**Hand-over note: mini solar panel with clip-on leads**

I visited a publisher of school science kits. They need a mini solar panel with two leads that clip onto small motors, meters and laboratory plugs. Pupils connect it, turn it to the sun and watch the motor run. They want 50,000 a year. It is a cheap product, and cost matters a great deal.

**Power.** In full sun (1,000 W/m², cells at 25 °C) it should give at least 1.8 V and 170 mA at the clips. Their meters must never see more than 3 V, even with nothing connected. Pupils will short the clips together, and that must do no harm.

**Size and mass.** The panel, with everything fixed to it, drops into a tray pocket 70 x 70 mm and 6 mm deep. The leads and clips have their own pocket. The whole product may weigh 30 g at most, because it often hangs from its leads.

**Leads.** At least 150 mm of each must be free between panel and clip. Plus and minus must be obvious at the clips. A 10 N tug on either lead must not break anything.

**Clips.** They must take thin solder tags, wires and the 4 mm pins of laboratory plugs. They should hold a thin tag at the very tip with at least 2 N. Children work them, so 20 N between finger and thumb must open them fully. An adult's full squeeze, 50 N, must not damage them.

**Handling and weather.** Panels travel loose in schoolbags. One resting on two opposite edges must survive a 10 N press in the middle. They are used outdoors, get caught in showers, and should last two years.

**Looks.** The face should be tidy, with no wiring or solder showing.

**Design reasoning**

## What the sun and the pupils ask

A silicon cell gives about 0.5 V under load and 0.6 V open. Three in series give 1.5 V, which is too low. Five reach 3.0 V open, with nothing left for a cold day. Four give 2.0 V loaded and 2.4 V open.

The mechanical cases are a 10 N press on the panel, a 10 N tug on a lead, and 50 N on a clip. The clip also has to bite hard at its tip yet open for a child.

## Four strips in one line

Each cell is 52 x 11.7 mm. At 19 % efficiency it gives 6.08 cm² x 100 mW/cm² x 0.19 / 0.5 V = 231 mA. I allow 4 % for a masking tape and 10 % for the cover, which leaves about 200 mA.

| Layout, same cell area | Wiring | Light |
|---|---|---|
| Four strips, one above the other | Straight ribbons in one line, one tape | 562 mm² lit per cell |
| Two by two, cells 26 x 23.4 mm | String turns a corner, two tapes | 515 mm² lit per cell |

The strips win. At 12.8 mm pitch they fill 52 x 50.1 mm. A 60 mm square then leaves a sealed border of 4 to 4.95 mm round the cells.

## Keeping brittle cells flat

| Backing | Sag at 10 N, 60 mm span (FL³/48EI) |
|---|---|
| 0.3 mm PET sheet | 83 mm by the formula: it folds |
| 1.2 mm FR4 board | 0.24 mm |

The board also carries the circuit. The string ends on two front pads, and tracks and covered vias join these to the lead pads on the back. The tracks and vias aren't in the model yet. A lead soldered straight to a ribbon would pull on a cell.

For the front, 2 mm glass would weigh 60 x 60 x 2 x 0.0025 = 18 g and take the product over 30 g. A 0.2 mm PET film weighs 1 g. EVA encapsulant fills the space between film and board, bonds the layers and seals the cells.

## Ribbons that must not short a cell

A cell's front is minus and its back is plus. Each link ribbon is soldered to one cell's front busbar, steps down through the 1.1 mm gap, and runs under the next cell. The end ribbons step down to the board's pads.

The rear EVA has a notch round each pad, 2.5 mm clear at the nearest point, so the iron doesn't melt it. A black tape 4 mm wide hides the 2 mm busbars, the ribbons and the 3 mm pads. It runs to both panel edges, which set its place lengthwise.

## A clip that bites and still opens

A one-piece clip of 0.4 x 5 mm strip with 30 mm arms needs each arm bent 3.3 mm for 2 N when shut, and 5.3 mm to pass a 4 mm pin. That is about 730 MPa. It needs hardened strip, which can't fold round a lead.

I choose an alligator clip instead: two soft steel jaws, a rivet and a torsion spring.

- **Opening.** The jaws swing 19°. At the fixed jaw's front full tooth, 16.7 mm from the pivot, that gives 2 x 16.7 x sin 9.5° less 0.4 mm of teeth, or 5.1 mm.
- **Spring.** 0.9 mm wire in a 3.9 mm mean coil gives 2.46 N mm per degree. It is wound up 20° when fitted, and play takes back 1.4°. At the last tooth, 17.5 mm out, the bite is 18.6 x 2.46 / 17.5 = 2.6 N.
- **Squeeze.** The thumb pad is 9 mm behind the pivot. It needs 20 x 2.46 / 9 = 5.5 N to start and about 11 N fully open. The stretching boot should bring this to about 15 N.
- **Spring stress.** Fully open, 39 x 2.46 = 96 N mm. That is 1,340 MPa, or 1,620 MPa inside the coil. Play can raise it to about 1,680 MPa, where I allow 1,750 MPa. That limit is for a static load; fatigue from two years of opening is still to be worked out.
- **Overload.** The pad's rim lands on the fixed jaw's walls 11 mm behind the pivot. Of a 50 N squeeze, (50 x 9 - 96) / 11 = 32 N goes straight into those walls.

The lead is soldered to the fixed jaw, so the current need not cross the hinge.

## Where a tug on the lead goes

On the board, hot melt grips about 9 mm of insulation. Counting only the upper half of its surface, 24 mm², a 10 N tug makes 0.4 MPa. At the clip, two tabs fold round the insulation. Solder makes the contact at both ends.

## Materials and processes at 50,000 panels a year

| Piece | Material | Process | What it asks of the shape |
|---|---|---|---|
| Board | FR4, copper both sides, black mask | Etched, plated, routed | Covered vias outside the pads |
| Encapsulants | EVA, 0.45 mm sheets | Steel-rule die, vacuum laminated at 135 °C | Plain outlines, rounded notches |
| Film, tape | PET | Steel-rule die | Rectangles |
| Ribbons | Tinned copper, 1.5 x 0.1 mm | Fed, stepped, cut | One step with rounded bends |
| Jaws | DC01 steel, 0.4 mm, nickel plated | Progressive die | One thickness, rounded bends, no undercut |
| Rivet | C10C steel, nickel plated | Cold headed, flared in the clip | Shoulder and hollow tail |
| Spring | Music wire, zinc plated | Coiled, stress relieved | Loaded so that it winds tighter |

The cells, 22 AWG leads, solder, hot melt and vinyl boots are bought. The boots are red and black to mark plus and minus. Whole clip leads can be bought too. I make the clips because opening and bite decide how the product works, and 100,000 a year can carry the dies. I haven't compared the costs, and must do so before the dies are ordered.

## Heat first, leads last

1. Solder the ribbons and cells into a string and test it.
2. Lay the rear EVA on the board, then the string, and solder its ends to the pads.
3. Add tape, front EVA and film. Laminate, cool and trim.
4. Put the spring in the fixed jaw, press the lever jaw over it, push the rivet through and flare it.
5. Thread a boot on each lead. Fold the tabs, solder the strands, and pull the boot over the open jaws.
6. Solder the leads to the board and cover the joints with hot melt. They come after laminating, which would soften the melt.
7. Test each panel under a lamp.

## Check against the brief

| Target | Verdict |
|---|---|
| Pocket 70 x 70 x 6 mm | Met: 60 x 60 x 4.8 mm over the hot melt |
| 1.8 V, 170 mA | Met by calculation: 2.0 V, about 200 mA |
| Never over 3 V | Met by calculation: 2.4 V open, about 2.8 V at -20 °C |
| Short circuit harmless | Met: the cells limit it to about 220 mA |
| 30 g | Met: about 20 g |
| 150 mm of free lead | Met: 178 mm on the shorter one |
| Plus and minus obvious | Met: red and black boots |
| Tags, wires, 4 mm pins | Met: opens 5.1 mm |
| 2 N at the tip | Not shown yet: 2.6 N at nominal sizes, but 2 N if the spring's angle is 4° short. Its tolerance must be set |
| Opens with 20 N | To be tested: about 15 N estimated |
| 50 N squeeze | To be tested |
| 10 N tug | To be tested, above all at the clip |
| 10 N press on the panel | To be tested: 0.24 mm sag calculated |
| Two years outdoors | To be tested |
| Tidy face | Met: only the cells' fine silver lines show |
| Cheap | Not costed |

Weak spots I accept, except the last two, which stay open:

- The firm bite makes a stiff clip. The spring alone takes most of the child's squeeze.
- A hot panel loses voltage: about 0.24 V when the cells are 30 °C warmer.
- Shade on one strip throttles all four.
- The tape's ends reach the panel's edge, where water may creep in. The board's back has only its mask against the weather. The tape must end short of the edges, or its ends be sealed.
- With its tail held fast at the tabs, the fixed jaw may bend under a knock of about 2 N on its nose, 34 mm from the 2.3 x 1.1 mm neck. On a limp lead it mostly swings away. The neck needs higher walls.

design.py (build123d, millimetres) builds the pieces and their assembly, and ends with product, the parts list, where each made piece names the folder of its shop programs. Its other words: bodies: what moves as one, the first standing still; joins: how the copies of a body hold; joints: a tree, each at 0 in the pose drawn; stops: copies that meet at the end of a range; springs: their two ends; cables: drawn only; order: each copy with the way it comes from, and how far; show: about six seconds of the product at work; set: formed after fitting; bends: pressed aside as the other moves; yearly: how many are made in a year; spec: the ratings, loads, sizes and flows of such a product.

FILE: design.py
"""Mini solar panel, 2 V 200 mA: four cells laminated on a board, two leads, two alligator clips."""
from math import asin, degrees, radians, sin

from build123d import *


# Laminate; heights count from the board's front face
SIDE = 60
BOARD_T, FILM_T = 1.2, 0.2
EVA_T, BED_T = 0.45, 0.58  # an encapsulant sheet, and the front one once it has flowed round the cells
CELLS, CELL_PITCH = 4, 12.8  # in series: 4 x 0.5 V = 2 V
CELL_L, CELL_W = 52, 11.7  # a 19% cell gives 230 mA bare; the tape takes 4% and the cover 10%: 199 mA
FINGERS, FINGER_PITCH, FINGER_W = 8, 1.45, 0.1
TAPE_W = 4
CELL_T, ELECTRODE_T, TAPE_T, BUSBAR_W = 0.2, 0.03, 0.05, 2
LAND, LAND_Y = 3, 27  # the board's two front pads, for the end ribbons
NOTCH_W, NOTCH_DEPTH, NOTCH_R = 11, 7, 3  # the rear encapsulant keeps 2.5 to 4 away from them, clear of the iron
RIBBON_W, RIBBON_T, RIBBON_R = 1.5, 0.1, 0.25
RIBBON_LAP, RIBBON_RAMP, RIBBON_FOOT = 11, 0.5, 1.4  # on a cell, in the step, on a pad
CELL_YS = [((CELLS - 1) / 2 - i) * CELL_PITCH for i in range(CELLS)]  # from plus to minus
CELL_Z = EVA_T + RIBBON_T
TAPE_Z = CELL_Z + CELL_T + ELECTRODE_T + RIBBON_T

# Middle lines (y, z) of the ribbons: on a pad, under a cell (plus), over a busbar (minus)
ON_PAD, UNDER, OVER = RIBBON_T / 2, CELL_Z - RIBBON_T / 2, TAPE_Z - RIBBON_T / 2
LINK_END, LAP_END = (CELL_PITCH - CELL_W) / 2 + RIBBON_LAP, CELL_YS[0] + CELL_W / 2 - RIBBON_LAP
HEEL, TOE = LAND_Y - RIBBON_FOOT / 2, LAND_Y + RIBBON_FOOT / 2
LINK_PATH = [(-LINK_END, UNDER), (-RIBBON_RAMP / 2, UNDER), (RIBBON_RAMP / 2, OVER), (LINK_END, OVER)]
PLUS_PATH = [(LAP_END, UNDER), (HEEL - RIBBON_RAMP, UNDER), (HEEL, ON_PAD), (TOE, ON_PAD)]
MINUS_PATH = [(-TOE, ON_PAD), (-HEEL, ON_PAD), (RIBBON_RAMP - HEEL, OVER), (-LAP_END, OVER)]

# Leads, and their joints on the board's back
LEAD_D = 1.7
STRANDS_D = 0.75  # 22 AWG
PAD_D, PAD_Y = 5, 6  # plus at +y, minus at -y
SOLDER_D, SOLDER_H, STRIPPED = 4.6, 1.5, 3.5  # STRIPPED: the bare strands within the solder
RELIEF_L, RELIEF_W, RELIEF_H, RELIEF_X = 18, 9, 2.4, 3  # hot melt over the joint and the insulation
RELIEF_END = RELIEF_X + RELIEF_L / 2

# Clip: x runs from the pivot to the nose; a jaw's heights count from its back
NOSE, WEDGE = 18, 5.5  # WEDGE: the angle from each jaw's back to the line of the bite
NOSE_HALF, POINT_L, POINT_R, BLEND_R = 1.1, 1.3, 0.75, 1.2
STEP_X, STEP_L, STEP_HALF = 8, 1.2, 1.25  # where the lever jaw widens to straddle the fixed jaw
THROAT_X, THROAT_DEPTH = (6.8, 8.4, 11.5), 0.45
TEETH, TOOTH_PITCH, TOOTH_H = 4, 1.6, 0.5
TOOTH_PLAY = 0.08  # room for the cut edges' scatter; the spring takes up what is left
SHEET, BEND_R = 0.4, 0.3
PIVOT_H, PIVOT_HOLE, STAKE_HOLE = 2.9, 2, 1.4  # STAKE_HOLE: in the one outer ear that the rivet is set on
FIXED_HOLES, LEVER_HOLES = (PIVOT_HOLE, PIVOT_HOLE), (PIVOT_HOLE, STAKE_HOLE)  # in a jaw's ears at -y and +y
EAR_R, EAR_ARC, EAR_FOOT = 2.1, (125, 65), -4.5
INNER_HALF, EAR_PLAY = 2.5, 0.05  # the fixed jaw's ears stand inside the lever jaw's, and keep the teeth in line within 0.2
STRADDLE = EAR_PLAY + SHEET
OUTER_HALF = INNER_HALF + STRADDLE
TAPER, SWING = [(1.3, INNER_HALF), (5, 1.6)], 0.35  # (x, half width) ahead of the coil; the lever jaw narrows SWING later
THUMB_X, THUMB_D, THUMB_RIM, DISH_R, DISH_DEPTH = -9, 2 * OUTER_HALF, 1.8, 5, 0.25
TAIL, NECK_X, NECK_L = -18, -12.5, 3  # the fixed jaw's channel narrows to the lead's barrel
NECK_H, STOP_H, WALL_H = 1.1, 2.4, 2.8  # its walls at the tabs, under the thumb pad and at the ear
TAB_L, TAB_ANGLE, SQUEEZE = 2, 80, 0.2  # the tabs grip the lead's insulation
BARREL_R = (LEAD_D - SQUEEZE) / 2 + SHEET
WIRE_HOLE, JOINT_X, JOINT_L, JOINT_W, JOINT_H = 1, -13.7, 3, 1.8, 1.3  # the strands are hooked in and soldered behind the thumb pad
OPENING = 19  # 5.1 mm between the front teeth; the thumb pad's rim then meets the fixed jaw's walls
HEAD_D, HEAD_H, HEAD_R = 2.8, 0.45, 0.3
RIVET_PLAY, LEAD_IN = 0.1, 0.1  # play in the holes and under the head; a chamfer on the shoulder
RIVET_D, STAKE_D = PIVOT_HOLE - RIVET_PLAY, STAKE_HOLE - RIVET_PLAY
SHOULDER = 2 * OUTER_HALF - SHEET + RIVET_PLAY  # from the head; the flare clamps one ear on it and can't pinch the hinge
BORE_D, FLARE_D, FLARE_H = 0.8, 2, 0.25  # the rivet's hollow tail
WIRE, COIL_R, COIL_PITCH, COILS, LEG = 0.9, 1.95, 0.91, 3.5, 7  # close-wound music wire, 2.5 N mm a degree; 1680 of 1750 MPa inside the coil when open
PRELOAD = 20
COIL_SHIFT = COIL_R - (WIRE + RIVET_D) / 2  # the jaws' wedge draws the coil back until it bears on the rivet
COIL_ROOM = PIVOT_H - SHEET + COIL_SHIFT * sin(radians(WEDGE))
LEG_ANGLE = WEDGE + degrees(asin((COIL_ROOM - WIRE / 2 - COIL_R) / LEG))  # each leg's tip bears in its jaw
WINDING = COILS * 360 - 2 * LEG_ANGLE

# Boot: its width at even steps from the round neck to the mouth, which is stretched over the jaws
BOOT_WIDTHS = [5, 5.2, 5.9, 7.2, 8.8, 10.3, 11.1, 11, 10.5, 9.9, 9.2, 8.5, 7.8, 6.9, 5.7]
BOOT_L, LIP_R, MOUTH_FULLNESS, BARE = 35, 0.4, 3.6, 13  # a fullness of 2 is round; BARE: the nose beyond the mouth
BOOT_WALL, MOUTH_WALL = 0.6, 0.8  # the mouth grips the jaws' wedge, and the rear cone bears on the fixed jaw's tail

LYING = Pos(Z=4.15) * Rot(Y=6.6) * Rot(X=-26)
RED_CLIP = Pos(104.6, -40.3) * Rot(Z=-40.5) * LYING
BLACK_CLIP = Pos(104.5, -25.3) * Rot(Z=-33.5) * LYING
RED_ROUTE = [(22, 2.5, 1.4), (30.5, 1.6, 1.4), (42.5, 1.3, 2.4), (55.5, 1.2, 5.2), (66.5, -0.6, 6.8), (75.5, -3.8, 8.1), (82, -8, 10.8),
             (86.5, -13.2, 12), (87.5, -17.5, 12.4), (85, -22.5, 12), (80.5, -26.5, 11), (74, -31, 7.5), (64.5, -33.5, 5), (55.5, -31, 3),
             (49.3, -24.7, 1.6), (47.5, -17, 1), (49.3, -8, 1.4), (54.3, -1.2, 2.4), (60, 3, 3.7), (67, 4, 6.3), (72.8, 0.8, 9.2),
             (75.7, -5.2, 10.3), (77.5, -13.7, 8.6)]
BLACK_ROUTE = [(22, -6, 1.3), (30.5, -4.8, 1.2), (39, -1.8, 1.7), (50, -1.3, 3.9), (61, -0.7, 4.6), (72, -2.2, 5), (80.5, -5.5, 7.8),
               (86.3, -9.4, 11), (89, -14.5, 13.8), (86, -18.5, 14.2), (79, -21.5, 11), (69, -25, 7.5), (57, -26.5, 5), (48.5, -24.7, 3.6),
               (44.3, -19, 2), (44.3, -11, 1), (49, -3.5, 0.9), (54.7, 1.3, 0.9), (61.5, 3.6, 0.9), (67.5, 4, 1), (73.7, 1.3, 2), (78, -4.6, 4.4)]
BOOT_ROUTE = [(0, 0, 0), (5, 0, -1)]  # within the boot's neck

# Where the pieces sit, on the panel and in a clip
BACK = Pos(Z=RELIEF_H)
FRONT = BACK * Pos(Z=BOARD_T)
PADS = [BACK * Pos(Y=y) * Rot(X=180) for y in (PAD_Y, -PAD_Y)]
CELL_SEATS = [Pos(0, y, CELL_Z) for y in CELL_YS]
LINK_SEATS = [Pos(Y=y - CELL_PITCH / 2) for y in CELL_YS[:-1]]
CLIPS = [RED_CLIP, BLACK_CLIP]
FIXED = Rot(Y=-WEDGE) * Pos(Z=-PIVOT_H)
LEVER = Rot(X=180) * FIXED
RIVET_SEAT = Pos(Y=OUTER_HALF + RIVET_PLAY) * Rot(X=90)
BOOT_SEAT = Pos(X=NOSE - BARE - BOOT_L)


def slab(length, width, thickness):
    with BuildPart() as part:
        with BuildSketch():
            Rectangle(length, width)
        extrude(amount=thickness)
    return part.part


def make_board():
    return slab(SIDE, SIDE, BOARD_T)


def make_rear_encapsulant():
    with BuildPart() as part:
        with BuildSketch():
            Rectangle(SIDE, SIDE)
            with GridLocations(0, SIDE, 1, 2):
                RectangleRounded(NOTCH_W, 2 * NOTCH_DEPTH, NOTCH_R, mode=Mode.SUBTRACT)
        extrude(amount=EVA_T)
    return part.part


def make_solar_cell():
    return slab(CELL_L, CELL_W, CELL_T)


def make_cell_electrode():
    """The bought cell's minus pole: silver fingers that feed a busbar."""
    with BuildPart() as part:
        with BuildSketch(Plane.XY.offset(CELL_T)):
            Rectangle(BUSBAR_W, CELL_W)
            with GridLocations(0, FINGER_PITCH, 1, FINGERS):
                Rectangle(CELL_L, FINGER_W)
        extrude(amount=ELECTRODE_T)
    return part.part


def ribbon(path):
    with BuildPart() as part:
        with BuildLine(Plane.YZ):
            FilletPolyline(path, radius=RIBBON_R)
        with BuildSketch(Plane((0, *path[0]), x_dir=(1, 0, 0), z_dir=(0, 1, 0))):
            Rectangle(RIBBON_W, RIBBON_T)
        sweep()
    return part.part


def make_link_ribbon():
    return ribbon(LINK_PATH)


def make_plus_ribbon():
    return ribbon(PLUS_PATH)


def make_minus_ribbon():
    return ribbon(MINUS_PATH)


def make_masking_tape():
    return slab(TAPE_W, SIDE, TAPE_T)


def make_front_encapsulant():
    # As laminated. Both sheets flow; this one is given all the room round cells, ribbons and tape
    with BuildPart() as part:
        add(slab(SIDE, SIDE, EVA_T + BED_T))
        add([make_rear_encapsulant(), make_plus_ribbon(), make_minus_ribbon(), Pos(Z=TAPE_Z) * make_masking_tape()], mode=Mode.SUBTRACT)
        with Locations(LINK_SEATS):
            add(make_link_ribbon(), mode=Mode.SUBTRACT)
        with Locations(CELL_SEATS):
            add([make_solar_cell(), make_cell_electrode()], mode=Mode.SUBTRACT)
    return part.part


def make_front_film():
    return slab(SIDE, SIDE, FILM_T)


def bead(length, width, height):
    """A drop of solder or hot melt that has set on a flat face."""
    with BuildPart() as part:
        with BuildSketch():
            SlotOverall(length, width)
        extrude(amount=height)
        fillet(part.edges().group_by(Axis.Z)[-1], 0.9 * min(height, width / 2))
    return part.part


def wire_bed(d, height, start, end):
    # The room of a wire that lies along x in a bead; the melt also runs under the wire
    with BuildPart() as part:
        with BuildSketch(Plane.YZ.offset(start)):
            SlotCenterToCenter(2 * height, d, rotation=90)
        extrude(amount=end - start)
    return part.part


def make_lead_start():
    """Where the lead starts on the board: bare strands in the pad's solder, insulation in the hot melt."""
    with BuildPart() as part:
        for d, length in ((STRANDS_D, -STRIPPED), (LEAD_D, RELIEF_END - SOLDER_D / 2)):
            with BuildSketch(Plane((SOLDER_D / 2, 0, LEAD_D / 2), z_dir=(1, 0, 0))):
                Circle(d / 2)
            extrude(amount=length)
    return part.part


def make_pad_solder():
    with BuildPart() as part:
        add(bead(SOLDER_D, SOLDER_D, SOLDER_H))
        add(wire_bed(STRANDS_D, LEAD_D / 2, SOLDER_D / 2 - STRIPPED, RELIEF_END), mode=Mode.SUBTRACT)
    return part.part


def make_strain_relief():
    with BuildPart() as part:
        add(Pos(X=RELIEF_X) * bead(RELIEF_L, RELIEF_W, RELIEF_H))
        add(bead(SOLDER_D, SOLDER_D, SOLDER_H), mode=Mode.SUBTRACT)
        add(wire_bed(LEAD_D, LEAD_D / 2, 0, RELIEF_L), mode=Mode.SUBTRACT)
    return part.part


def make_lead_end():
    """Where the lead ends in the fixed jaw: insulation under the tabs, bare strands hooked into the hole."""
    entry = Plane((TAIL, 0, BARREL_R), z_dir=(1, 0, 0))
    with BuildPart() as part:
        with BuildLine(Plane.XZ):
            FilletPolyline((TAIL, BARREL_R), (JOINT_X, BARREL_R), (JOINT_X, 0), radius=STRANDS_D)
        with BuildSketch(entry):
            Circle(STRANDS_D / 2)
        sweep()
        with BuildSketch(entry):
            Circle(LEAD_D / 2)
        extrude(amount=NECK_X - NECK_L - TAIL)
    return part.part


def make_clip_solder():
    with BuildPart() as part:
        add(Pos(JOINT_X, 0, SHEET) * bead(JOINT_L, JOINT_W, JOINT_H))
        add(wire_bed(STRANDS_D, BARREL_R, TAIL, JOINT_X + STRANDS_D / 2), mode=Mode.SUBTRACT)
    return part.part


def bite(x, rise=0):
    """A point of a jaw's side, along the line of the bite and above it."""
    return Vector(0, PIVOT_H) + Vector(x, rise - TOOTH_PLAY / 2).rotate(Axis.Z, -WEDGE)


def jaw_side(tail_edge, first_tooth):
    """A jaw from the side: tail, ear, throat and teeth, which begin with a tip (1) or a gap (-1)."""
    ear = [Vector(0, PIVOT_H) + Vector(EAR_R, 0).rotate(Axis.Z, angle) for angle in EAR_ARC]
    throat = [bite(x, rise) for x, rise in zip(THROAT_X, (0, -THROAT_DEPTH, 0))]
    teeth = [bite(THROAT_X[-1] + (i + 0.5) * TOOTH_PITCH / 2, first_tooth * (-1) ** i * TOOTH_H / 2) for i in range(2 * TEETH + 1)]
    with BuildSketch() as side:
        Polygon((tail_edge[0][0], 0), (teeth[-1].X, 0), *reversed(tail_edge + ear + throat + teeth), align=None)
        with Locations((0, PIVOT_H)):
            Circle(EAR_R)
    return side.sketch


def jaw_plan(half_widths):
    """A jaw from its back: (x, half width) from the tail on, then the pointed nose."""
    edge = [*half_widths, (NOSE - POINT_L, NOSE_HALF)]
    with BuildSketch() as plan:
        Polygon(*[(x, -y) for x, y in edge], (NOSE + POINT_R, 0), *reversed(edge), align=None)
        fillet(plan.vertices().filter_by(lambda v: edge[0][0] < v.X < NOSE), BLEND_R)
        fillet(plan.vertices().sort_by(Axis.X)[-1], POINT_R)
    return plan.sketch


def trough(plan, inset):
    """The solid within a jaw's outer face (inset 0) or inner face (inset SHEET)."""
    with BuildPart() as part:
        with BuildSketch(Plane.XY.offset(inset)):
            add(plan)
            if inset:
                offset(amount=-inset)
        extrude(amount=2 * PIVOT_H)
        fillet(part.edges().group_by(Axis.Z)[0], BEND_R + SHEET - inset)
    return part.part


def jaw(form, side, ear_holes):
    with BuildPart() as part:
        add(form(0))
        add(form(SHEET), mode=Mode.SUBTRACT)
        with BuildSketch(Plane.XZ):
            add(side)
        extrude(amount=THUMB_D, both=True, mode=Mode.INTERSECT)
        for d, reach in zip(ear_holes, (THUMB_D, -THUMB_D)):
            with BuildSketch(Plane.XZ), Locations((0, PIVOT_H)):
                Circle(d / 2)
            extrude(amount=reach, mode=Mode.SUBTRACT)
    return part.part


def fixed_form(inset):
    barrel = [(TAIL - TAB_L, BARREL_R), (NECK_X - NECK_L, BARREL_R)]  # open at the tail
    return trough(jaw_plan([*barrel, (NECK_X, INNER_HALF), *TAPER, (STEP_X, STEP_HALF)]), inset)


def fixed_side(crimped):
    tab_h = BARREL_R if crimped else BARREL_R + radians(TAB_ANGLE) * (BARREL_R - SHEET / 2)
    tab = [(TAIL, tab_h), (TAIL + TAB_L, tab_h), (TAIL + TAB_L, NECK_H)]
    return jaw_side([*tab, (THUMB_X - THUMB_D / 2, STOP_H), (EAR_FOOT, WALL_H)], 1)


def make_fixed_jaw(crimped=True):
    with BuildPart() as part:
        add(jaw(fixed_form, fixed_side(crimped), FIXED_HOLES))
        with Locations((JOINT_X, 0)):
            Hole(WIRE_HOLE / 2)
        if crimped:
            for side in (1, -1):
                with BuildSketch(Plane.XY.offset(BARREL_R)):
                    with Locations((TAIL + TAB_L / 2, side * (BARREL_R - SHEET / 2))):
                        Rectangle(TAB_L, SHEET)
                revolve(axis=Axis((0, 0, BARREL_R), (side, 0, 0)), revolution_arc=TAB_ANGLE)
    return part.part


def lever_form(inset):
    taper = [(x + SWING, half + STRADDLE) for x, half in TAPER]
    step = [(STEP_X, STEP_HALF + STRADDLE), (STEP_X + STEP_L, STEP_HALF)]
    with BuildSketch() as plan:
        add(jaw_plan([(THUMB_X, OUTER_HALF), *taper, *step]))
        with Locations((THUMB_X, 0)):
            Circle(THUMB_D / 2)
    with BuildPart() as part:
        add(trough(plan.sketch, inset))
        with Locations((THUMB_X, 0, DISH_DEPTH - DISH_R)):  # the thumb's dish
            Sphere(DISH_R + inset, rotation=(90, 0, 0), mode=Mode.SUBTRACT)
    return part.part


def lever_side():
    return jaw_side([(THUMB_X - THUMB_D, THUMB_RIM), (THUMB_X + THUMB_D / 2, THUMB_RIM), (EAR_FOOT, WALL_H)], -1)


def make_lever_jaw():
    return jaw(lever_form, lever_side(), LEVER_HOLES)


def make_rivet(flared=True):
    tail_d = FLARE_D if flared else STAKE_D
    tail_h = FLARE_H * (FLARE_D**2 - BORE_D**2) / (tail_d**2 - BORE_D**2)
    with BuildPart() as part:
        for d, z, height in ((HEAD_D, 0, -HEAD_H), (RIVET_D, 0, SHOULDER), (STAKE_D, SHOULDER, SHEET), (tail_d, SHOULDER + SHEET, tail_h)):
            with BuildSketch(Plane.XY.offset(z)):
                Circle(d / 2)
            extrude(amount=height)
        chamfer(part.edges().filter_by_position(Axis.Z, SHOULDER - LEAD_IN, SHOULDER + LEAD_IN).sort_by(SortBy.LENGTH)[-1], LEAD_IN)
        fillet(part.edges().group_by(Axis.Z)[0], HEAD_R)
        with Locations((0, 0, SHOULDER + SHEET + tail_h)):
            Hole(BORE_D / 2, tail_h)
    return part.part


def spring_path():
    """From the tip of the lower leg, round the rivet, to the tip of the upper leg; opening winds it tighter."""
    length = WINDING / 360 * COIL_PITCH
    seat = Plane((-COIL_SHIFT, length / 2, 0), x_dir=Vector(0, 0, -1).rotate(Axis.Y, -LEG_ANGLE), z_dir=(0, -1, 0))
    coil = seat * Edge.make_helix(COIL_PITCH, length, COIL_R)
    lower, upper = (Vector(-LEG, 0, 0).rotate(Axis.Y, angle) for angle in (-LEG_ANGLE, LEG_ANGLE))
    return Wire([Edge.make_line(coil @ 0 + lower, coil @ 0), coil, Edge.make_line(coil @ 1, coil @ 1 + upper)])


def make_spring():
    path = spring_path()
    with BuildPart() as part:
        with BuildSketch(Plane(path @ 0, z_dir=path % 0)):
            Circle(WIRE / 2)
        sweep(path=path)
    return part.part


def boot_form(inner):
    """The solid within the boot's outer or inner face."""
    rays = [Vector(1, 0).rotate(Axis.Z, angle) for angle in range(0, 360, 15)]
    with BuildPart() as part:
        for i, width in enumerate(BOOT_WIDTHS):
            along = i / (len(BOOT_WIDTHS) - 1)
            fullness = 2 + (MOUTH_FULLNESS - 2) * along**5
            inset = BOOT_WALL + (MOUTH_WALL - BOOT_WALL) * along**15 if inner else 0
            points = [ray * (width / 2 - inset) / (abs(ray.X) ** fullness + abs(ray.Y) ** fullness) ** (1 / fullness) for ray in rays]
            with BuildSketch(Plane.YZ.offset(along * BOOT_L)):
                with BuildLine():
                    Spline(points, periodic=True)
                make_face()
        loft()
        if not inner:
            fillet(part.edges().group_by(Axis.X)[-1], LIP_R)
    return part.part


def make_boot():
    with BuildPart() as part:
        add(boot_form(inner=False))
        add(boot_form(inner=True), mode=Mode.SUBTRACT)
    return part.part


def spot(place, *point):
    return (place * Pos(*point)).position


def way(place, *direction):
    return Axis((0, 0, 0), direction).located(place).direction


def lead(pad, route, clip, finish):
    """A lead's free run: from its start in the hot melt, through the boot's neck, to its end in the jaw."""
    start = [spot(pad, x, 0, LEAD_D / 2) for x in (RELIEF_END, RELIEF_END + LEAD_D)]
    neck = [spot(clip * BOOT_SEAT, *point) for point in BOOT_ROUTE]
    points = [*start, *map(Vector, route), *neck, spot(clip * FIXED, TAIL, 0, BARREL_R)]
    ways = [(after - before).normalized() for before, after in zip(points[:1] + points, points[1:] + points[-1:])]
    return {"d": LEAD_D, "finish": finish, "through": [["frame", point, along] for point, along in zip(points, ways)]}


def put(*copies, side=(0, 0, 1), travel=10):
    return {"put": copies, "from": side, "travel": travel}

if __name__ == "__main__":
    cell, electrode, link, boot = make_solar_cell(), make_cell_electrode(), make_link_ribbon(), make_boot()
    fixed_jaw, lever_jaw, rivet, spring = make_fixed_jaw(), make_lever_jaw(), make_rivet(), make_spring()
    assembly = Compound(children=[
        BACK * make_board(),  # Board-1
        FRONT * make_rear_encapsulant(),  # Rear encapsulant-1
        *[FRONT * seat * cell for seat in CELL_SEATS],  # Solar cell
        *[FRONT * seat * electrode for seat in CELL_SEATS],  # Cell electrode
        *[FRONT * seat * link for seat in LINK_SEATS],  # Link ribbon
        FRONT * make_plus_ribbon(),  # Plus ribbon-1
        FRONT * make_minus_ribbon(),  # Minus ribbon-1
        FRONT * Pos(Z=TAPE_Z) * make_masking_tape(),  # Masking tape-1
        FRONT * make_front_encapsulant(),  # Front encapsulant-1
        FRONT * Pos(Z=EVA_T + BED_T) * make_front_film(),  # Front film-1
        PADS[0] * make_lead_start(),  # Red lead start-1
        PADS[1] * make_lead_start(),  # Black lead start-1
        *[pad * make_pad_solder() for pad in PADS],  # Pad solder
        *[pad * make_strain_relief() for pad in PADS],  # Strain relief
        *[clip * FIXED * fixed_jaw for clip in CLIPS],  # Fixed jaw
        *[clip * LEVER * lever_jaw for clip in CLIPS],  # Lever jaw
        *[clip * RIVET_SEAT * rivet for clip in CLIPS],  # Rivet
        *[clip * spring for clip in CLIPS],  # Spring
        RED_CLIP * FIXED * make_lead_end(),  # Red lead end-1
        BLACK_CLIP * FIXED * make_lead_end(),  # Black lead end-1
        *[clip * FIXED * make_clip_solder() for clip in CLIPS],  # Clip solder
        RED_CLIP * BOOT_SEAT * boot,  # Red boot-1
        BLACK_CLIP * BOOT_SEAT * boot,  # Black boot-1
    ])

POLES = [(1, "Red", RED_CLIP), (2, "Black", BLACK_CLIP)]  # plus, minus
LAYERS = ["Board-1", "Rear encapsulant-1", "@string", "Masking tape-1", "Front encapsulant-1", "Front film-1"]
CELL_NAME = f"silicon solar cell {CELL_L} x {CELL_W}, 0.5 V 230 mA"
EVA = "clear EVA solar encapsulant film, uncured: 28% vinyl acetate, with peroxide, silane primer and UV stabiliser"
BOOT_NAME = "dip-moulded vinyl boot for 35 mm alligator clips, 70 Shore A"
RED_PVC, BLACK_PVC = "#ee3028 plastic", "#242424 plastic"
product = {
    "name": "Mini solar panel with alligator clip leads",
    "yearly": 50000,
    "pieces": {
        "Board": {"folder": "board", "material": "FR4", "finish": "#121313 plastic"},  # black solder mask
        "Rear encapsulant": {"folder": "rear_encapsulant", "stock": EVA, "material": "PVC", "finish": "clear"},
        "Front encapsulant": {"folder": "front_encapsulant", "stock": EVA, "material": "PVC", "finish": "clear", "set": True},
        "Solar cell": {"bought": CELL_NAME, "material": "silicon", "finish": "#15141c plastic", "grams": 0.3},
        "Cell electrode": {"bought": CELL_NAME, "material": "silver", "finish": "silver", "grams": 0.02},  # comes fired onto the cell
        "Link ribbon": {"folder": "link_ribbon", "material": "copper", "finish": "tin"},
        "Plus ribbon": {"folder": "plus_ribbon", "material": "copper", "finish": "tin"},
        "Minus ribbon": {"folder": "minus_ribbon", "material": "copper", "finish": "tin"},
        "Masking tape": {"folder": "masking_tape", "material": "PET", "finish": "#121313 plastic"},
        "Front film": {"folder": "front_film", "material": "PET", "finish": "clear"},  # matte and UV-coated
        # A lead's start, cable and end are one wire, of tinned copper in PVC
        "Red lead start": {"bought": "red stranded wire 22 AWG", "material": "copper", "finish": RED_PVC, "grams": 0.06},
        "Black lead start": {"bought": "black stranded wire 22 AWG", "material": "copper", "finish": BLACK_PVC, "grams": 0.06},
        "Red lead end": {"bought": "red stranded wire 22 AWG", "material": "copper", "finish": RED_PVC, "grams": 0.025},
        "Black lead end": {"bought": "black stranded wire 22 AWG", "material": "copper", "finish": BLACK_PVC, "grams": 0.025},
        "Pad solder": {"bought": "lead-free solder", "material": "tin", "finish": "tin", "grams": 0.13},
        "Clip solder": {"bought": "lead-free solder", "material": "tin", "finish": "tin", "grams": 0.03},
        "Strain relief": {"bought": "polyamide hot-melt adhesive", "material": "polyamide", "finish": "#d8c48c plastic", "grams": 0.25},
        "Fixed jaw": {"folder": "fixed_jaw", "material": "steel DC01", "finish": "nickel", "set": True},
        "Lever jaw": {"folder": "lever_jaw", "material": "steel DC01", "finish": "nickel"},
        "Rivet": {"folder": "rivet", "material": "cold-heading steel C10C", "finish": "nickel", "set": True},
        "Spring": {"folder": "spring", "material": "spring steel", "finish": "zinc steel"},
        "Red boot": {"bought": f"red {BOOT_NAME}", "material": "TPE", "finish": "#cc1212 plastic", "grams": 0.7},
        "Black boot": {"bought": f"black {BOOT_NAME}", "material": "TPE", "finish": "#141414 plastic", "grams": 0.7},
    },
    "bodies": {"frame": [], **{f"{colour} lever": [f"Lever jaw-{n}", f"Rivet-{n}"] for n, colour, _ in POLES}},
    "joins": [
        ["Plus ribbon-1", "Board-1", "solder"], ["Plus ribbon-1", "Solar cell-1", "solder"],
        *[[f"Link ribbon-{n}", pole, "solder"] for n in range(1, CELLS) for pole in (f"Cell electrode-{n}", f"Solar cell-{n + 1}")],
        ["Minus ribbon-1", f"Cell electrode-{CELLS}", "solder"], ["Minus ribbon-1", "Board-1", "solder"],
        # The EVA is the glue: once the film is on, it melts, bonds all layers and cures, under vacuum at 135 C
        ["Rear encapsulant-1", "Board-1", "glue"],
        *[["Front encapsulant-1", layer, "glue"] for layer in ("Rear encapsulant-1", "Masking tape-1", "Front film-1")],
        *[["Front encapsulant-1", f"Solar cell-{n + 1}", "glue"] for n in range(CELLS)],
        *[join for n, colour, _ in POLES for join in (
            [f"Pad solder-{n}", "Board-1", "solder"], [f"Pad solder-{n}", f"{colour} lead start-1", "solder"],
            [f"Strain relief-{n}", "Board-1", "glue"], [f"Strain relief-{n}", f"{colour} lead start-1", "glue"],
            [f"Rivet-{n}", f"Lever jaw-{n}", "stake"],  # it turns with the lever jaw, in the fixed jaw's ears
            [f"Fixed jaw-{n}", f"{colour} lead end-1", "crimp"],
            [f"Clip solder-{n}", f"Fixed jaw-{n}", "solder"], [f"Clip solder-{n}", f"{colour} lead end-1", "solder"])],
    ],
    "joints": [{"name": f"{colour} clip", "type": "hinge", "on": "frame", "moves": f"{colour} lever", "at": clip.position,
                "axis": way(clip, 0, -1, 0), "range": [0, OPENING]} for _, colour, clip in POLES],
    "stops": [{"joint": f"{colour} clip", "at": angle, "between": [f"Lever jaw-{n}", f"Fixed jaw-{n}"]}
              for n, colour, _ in POLES for angle in (0, OPENING)],
    "springs": [{"copy": f"Spring-{n}", "from": ["frame", spot(clip, spring_path() @ 0)], "to": [f"{colour} lever", spot(clip, spring_path() @ 1)]}
                for n, colour, clip in POLES],
    # A boot holds by its mouth, stretched round both jaws: 15% shut and 37% open, which brings the thumb's force to about 15 N
    "bends": [[f"{colour} boot-1", f"Lever jaw-{n}"] for n, colour, _ in POLES],
    "cables": [lead(PADS[0], RED_ROUTE, RED_CLIP, RED_PVC), lead(PADS[1], BLACK_ROUTE, BLACK_CLIP, BLACK_PVC)],
    "order": [  # solder and hot melt go on molten
        {"group": "string", "steps": [put("Plus ribbon-1"), *[step for n in range(1, CELLS + 1) for step in (
            put(f"Solar cell-{n}", f"Cell electrode-{n}"), put(f"Link ribbon-{n}" if n < CELLS else "Minus ribbon-1"))]]},
        *[put(layer, travel=10 * n) for n, layer in enumerate(LAYERS, 1)],
        *[step for n, colour, clip in POLES for step in (
            {"group": f"{colour} clip", "steps": [
                put(f"Fixed jaw-{n}"), put(f"Spring-{n}", side=way(clip, 0, 0, 1)),
                put(f"Lever jaw-{n}", side=way(clip, 0, 0, 1), travel=20), put(f"Rivet-{n}", side=way(clip, 0, 1, 0)),
                *[put(copy, side=way(clip * FIXED, 0, 0, 1)) for copy in (f"{colour} lead end-1", f"Clip solder-{n}")],
                put(f"{colour} boot-1", side=way(clip, -1, 0, 0), travel=BOOT_L)]},  # along the lead, then over the jaws held open
            put(f"@{colour} clip"), put(f"{colour} lead start-1", side=(0, 0, -1)), put(f"Pad solder-{n}", side=(0, 0, -1)))],
        put("Strain relief-1", "Strain relief-2", side=(0, 0, -1)),
    ],
    "show": [{"move": {f"{colour} clip": angle}, "seconds": 1.5} for _, colour, _ in POLES for angle in (OPENING, 0)],
    "spec": {"volts": 2, "watts": 0.4, "grams": 20, "loads": [
        {"on": "Red lead start-1", "newtons": 10, "way": [1, 0, 0]},  # a pull on the lead
        {"on": "Lever jaw-1", "newtons": 50, "way": way(RED_CLIP, 0, 0, -1), "at": spot(RED_CLIP * LEVER, THUMB_X, 0, 0)}]},  # a thumb's full force
}
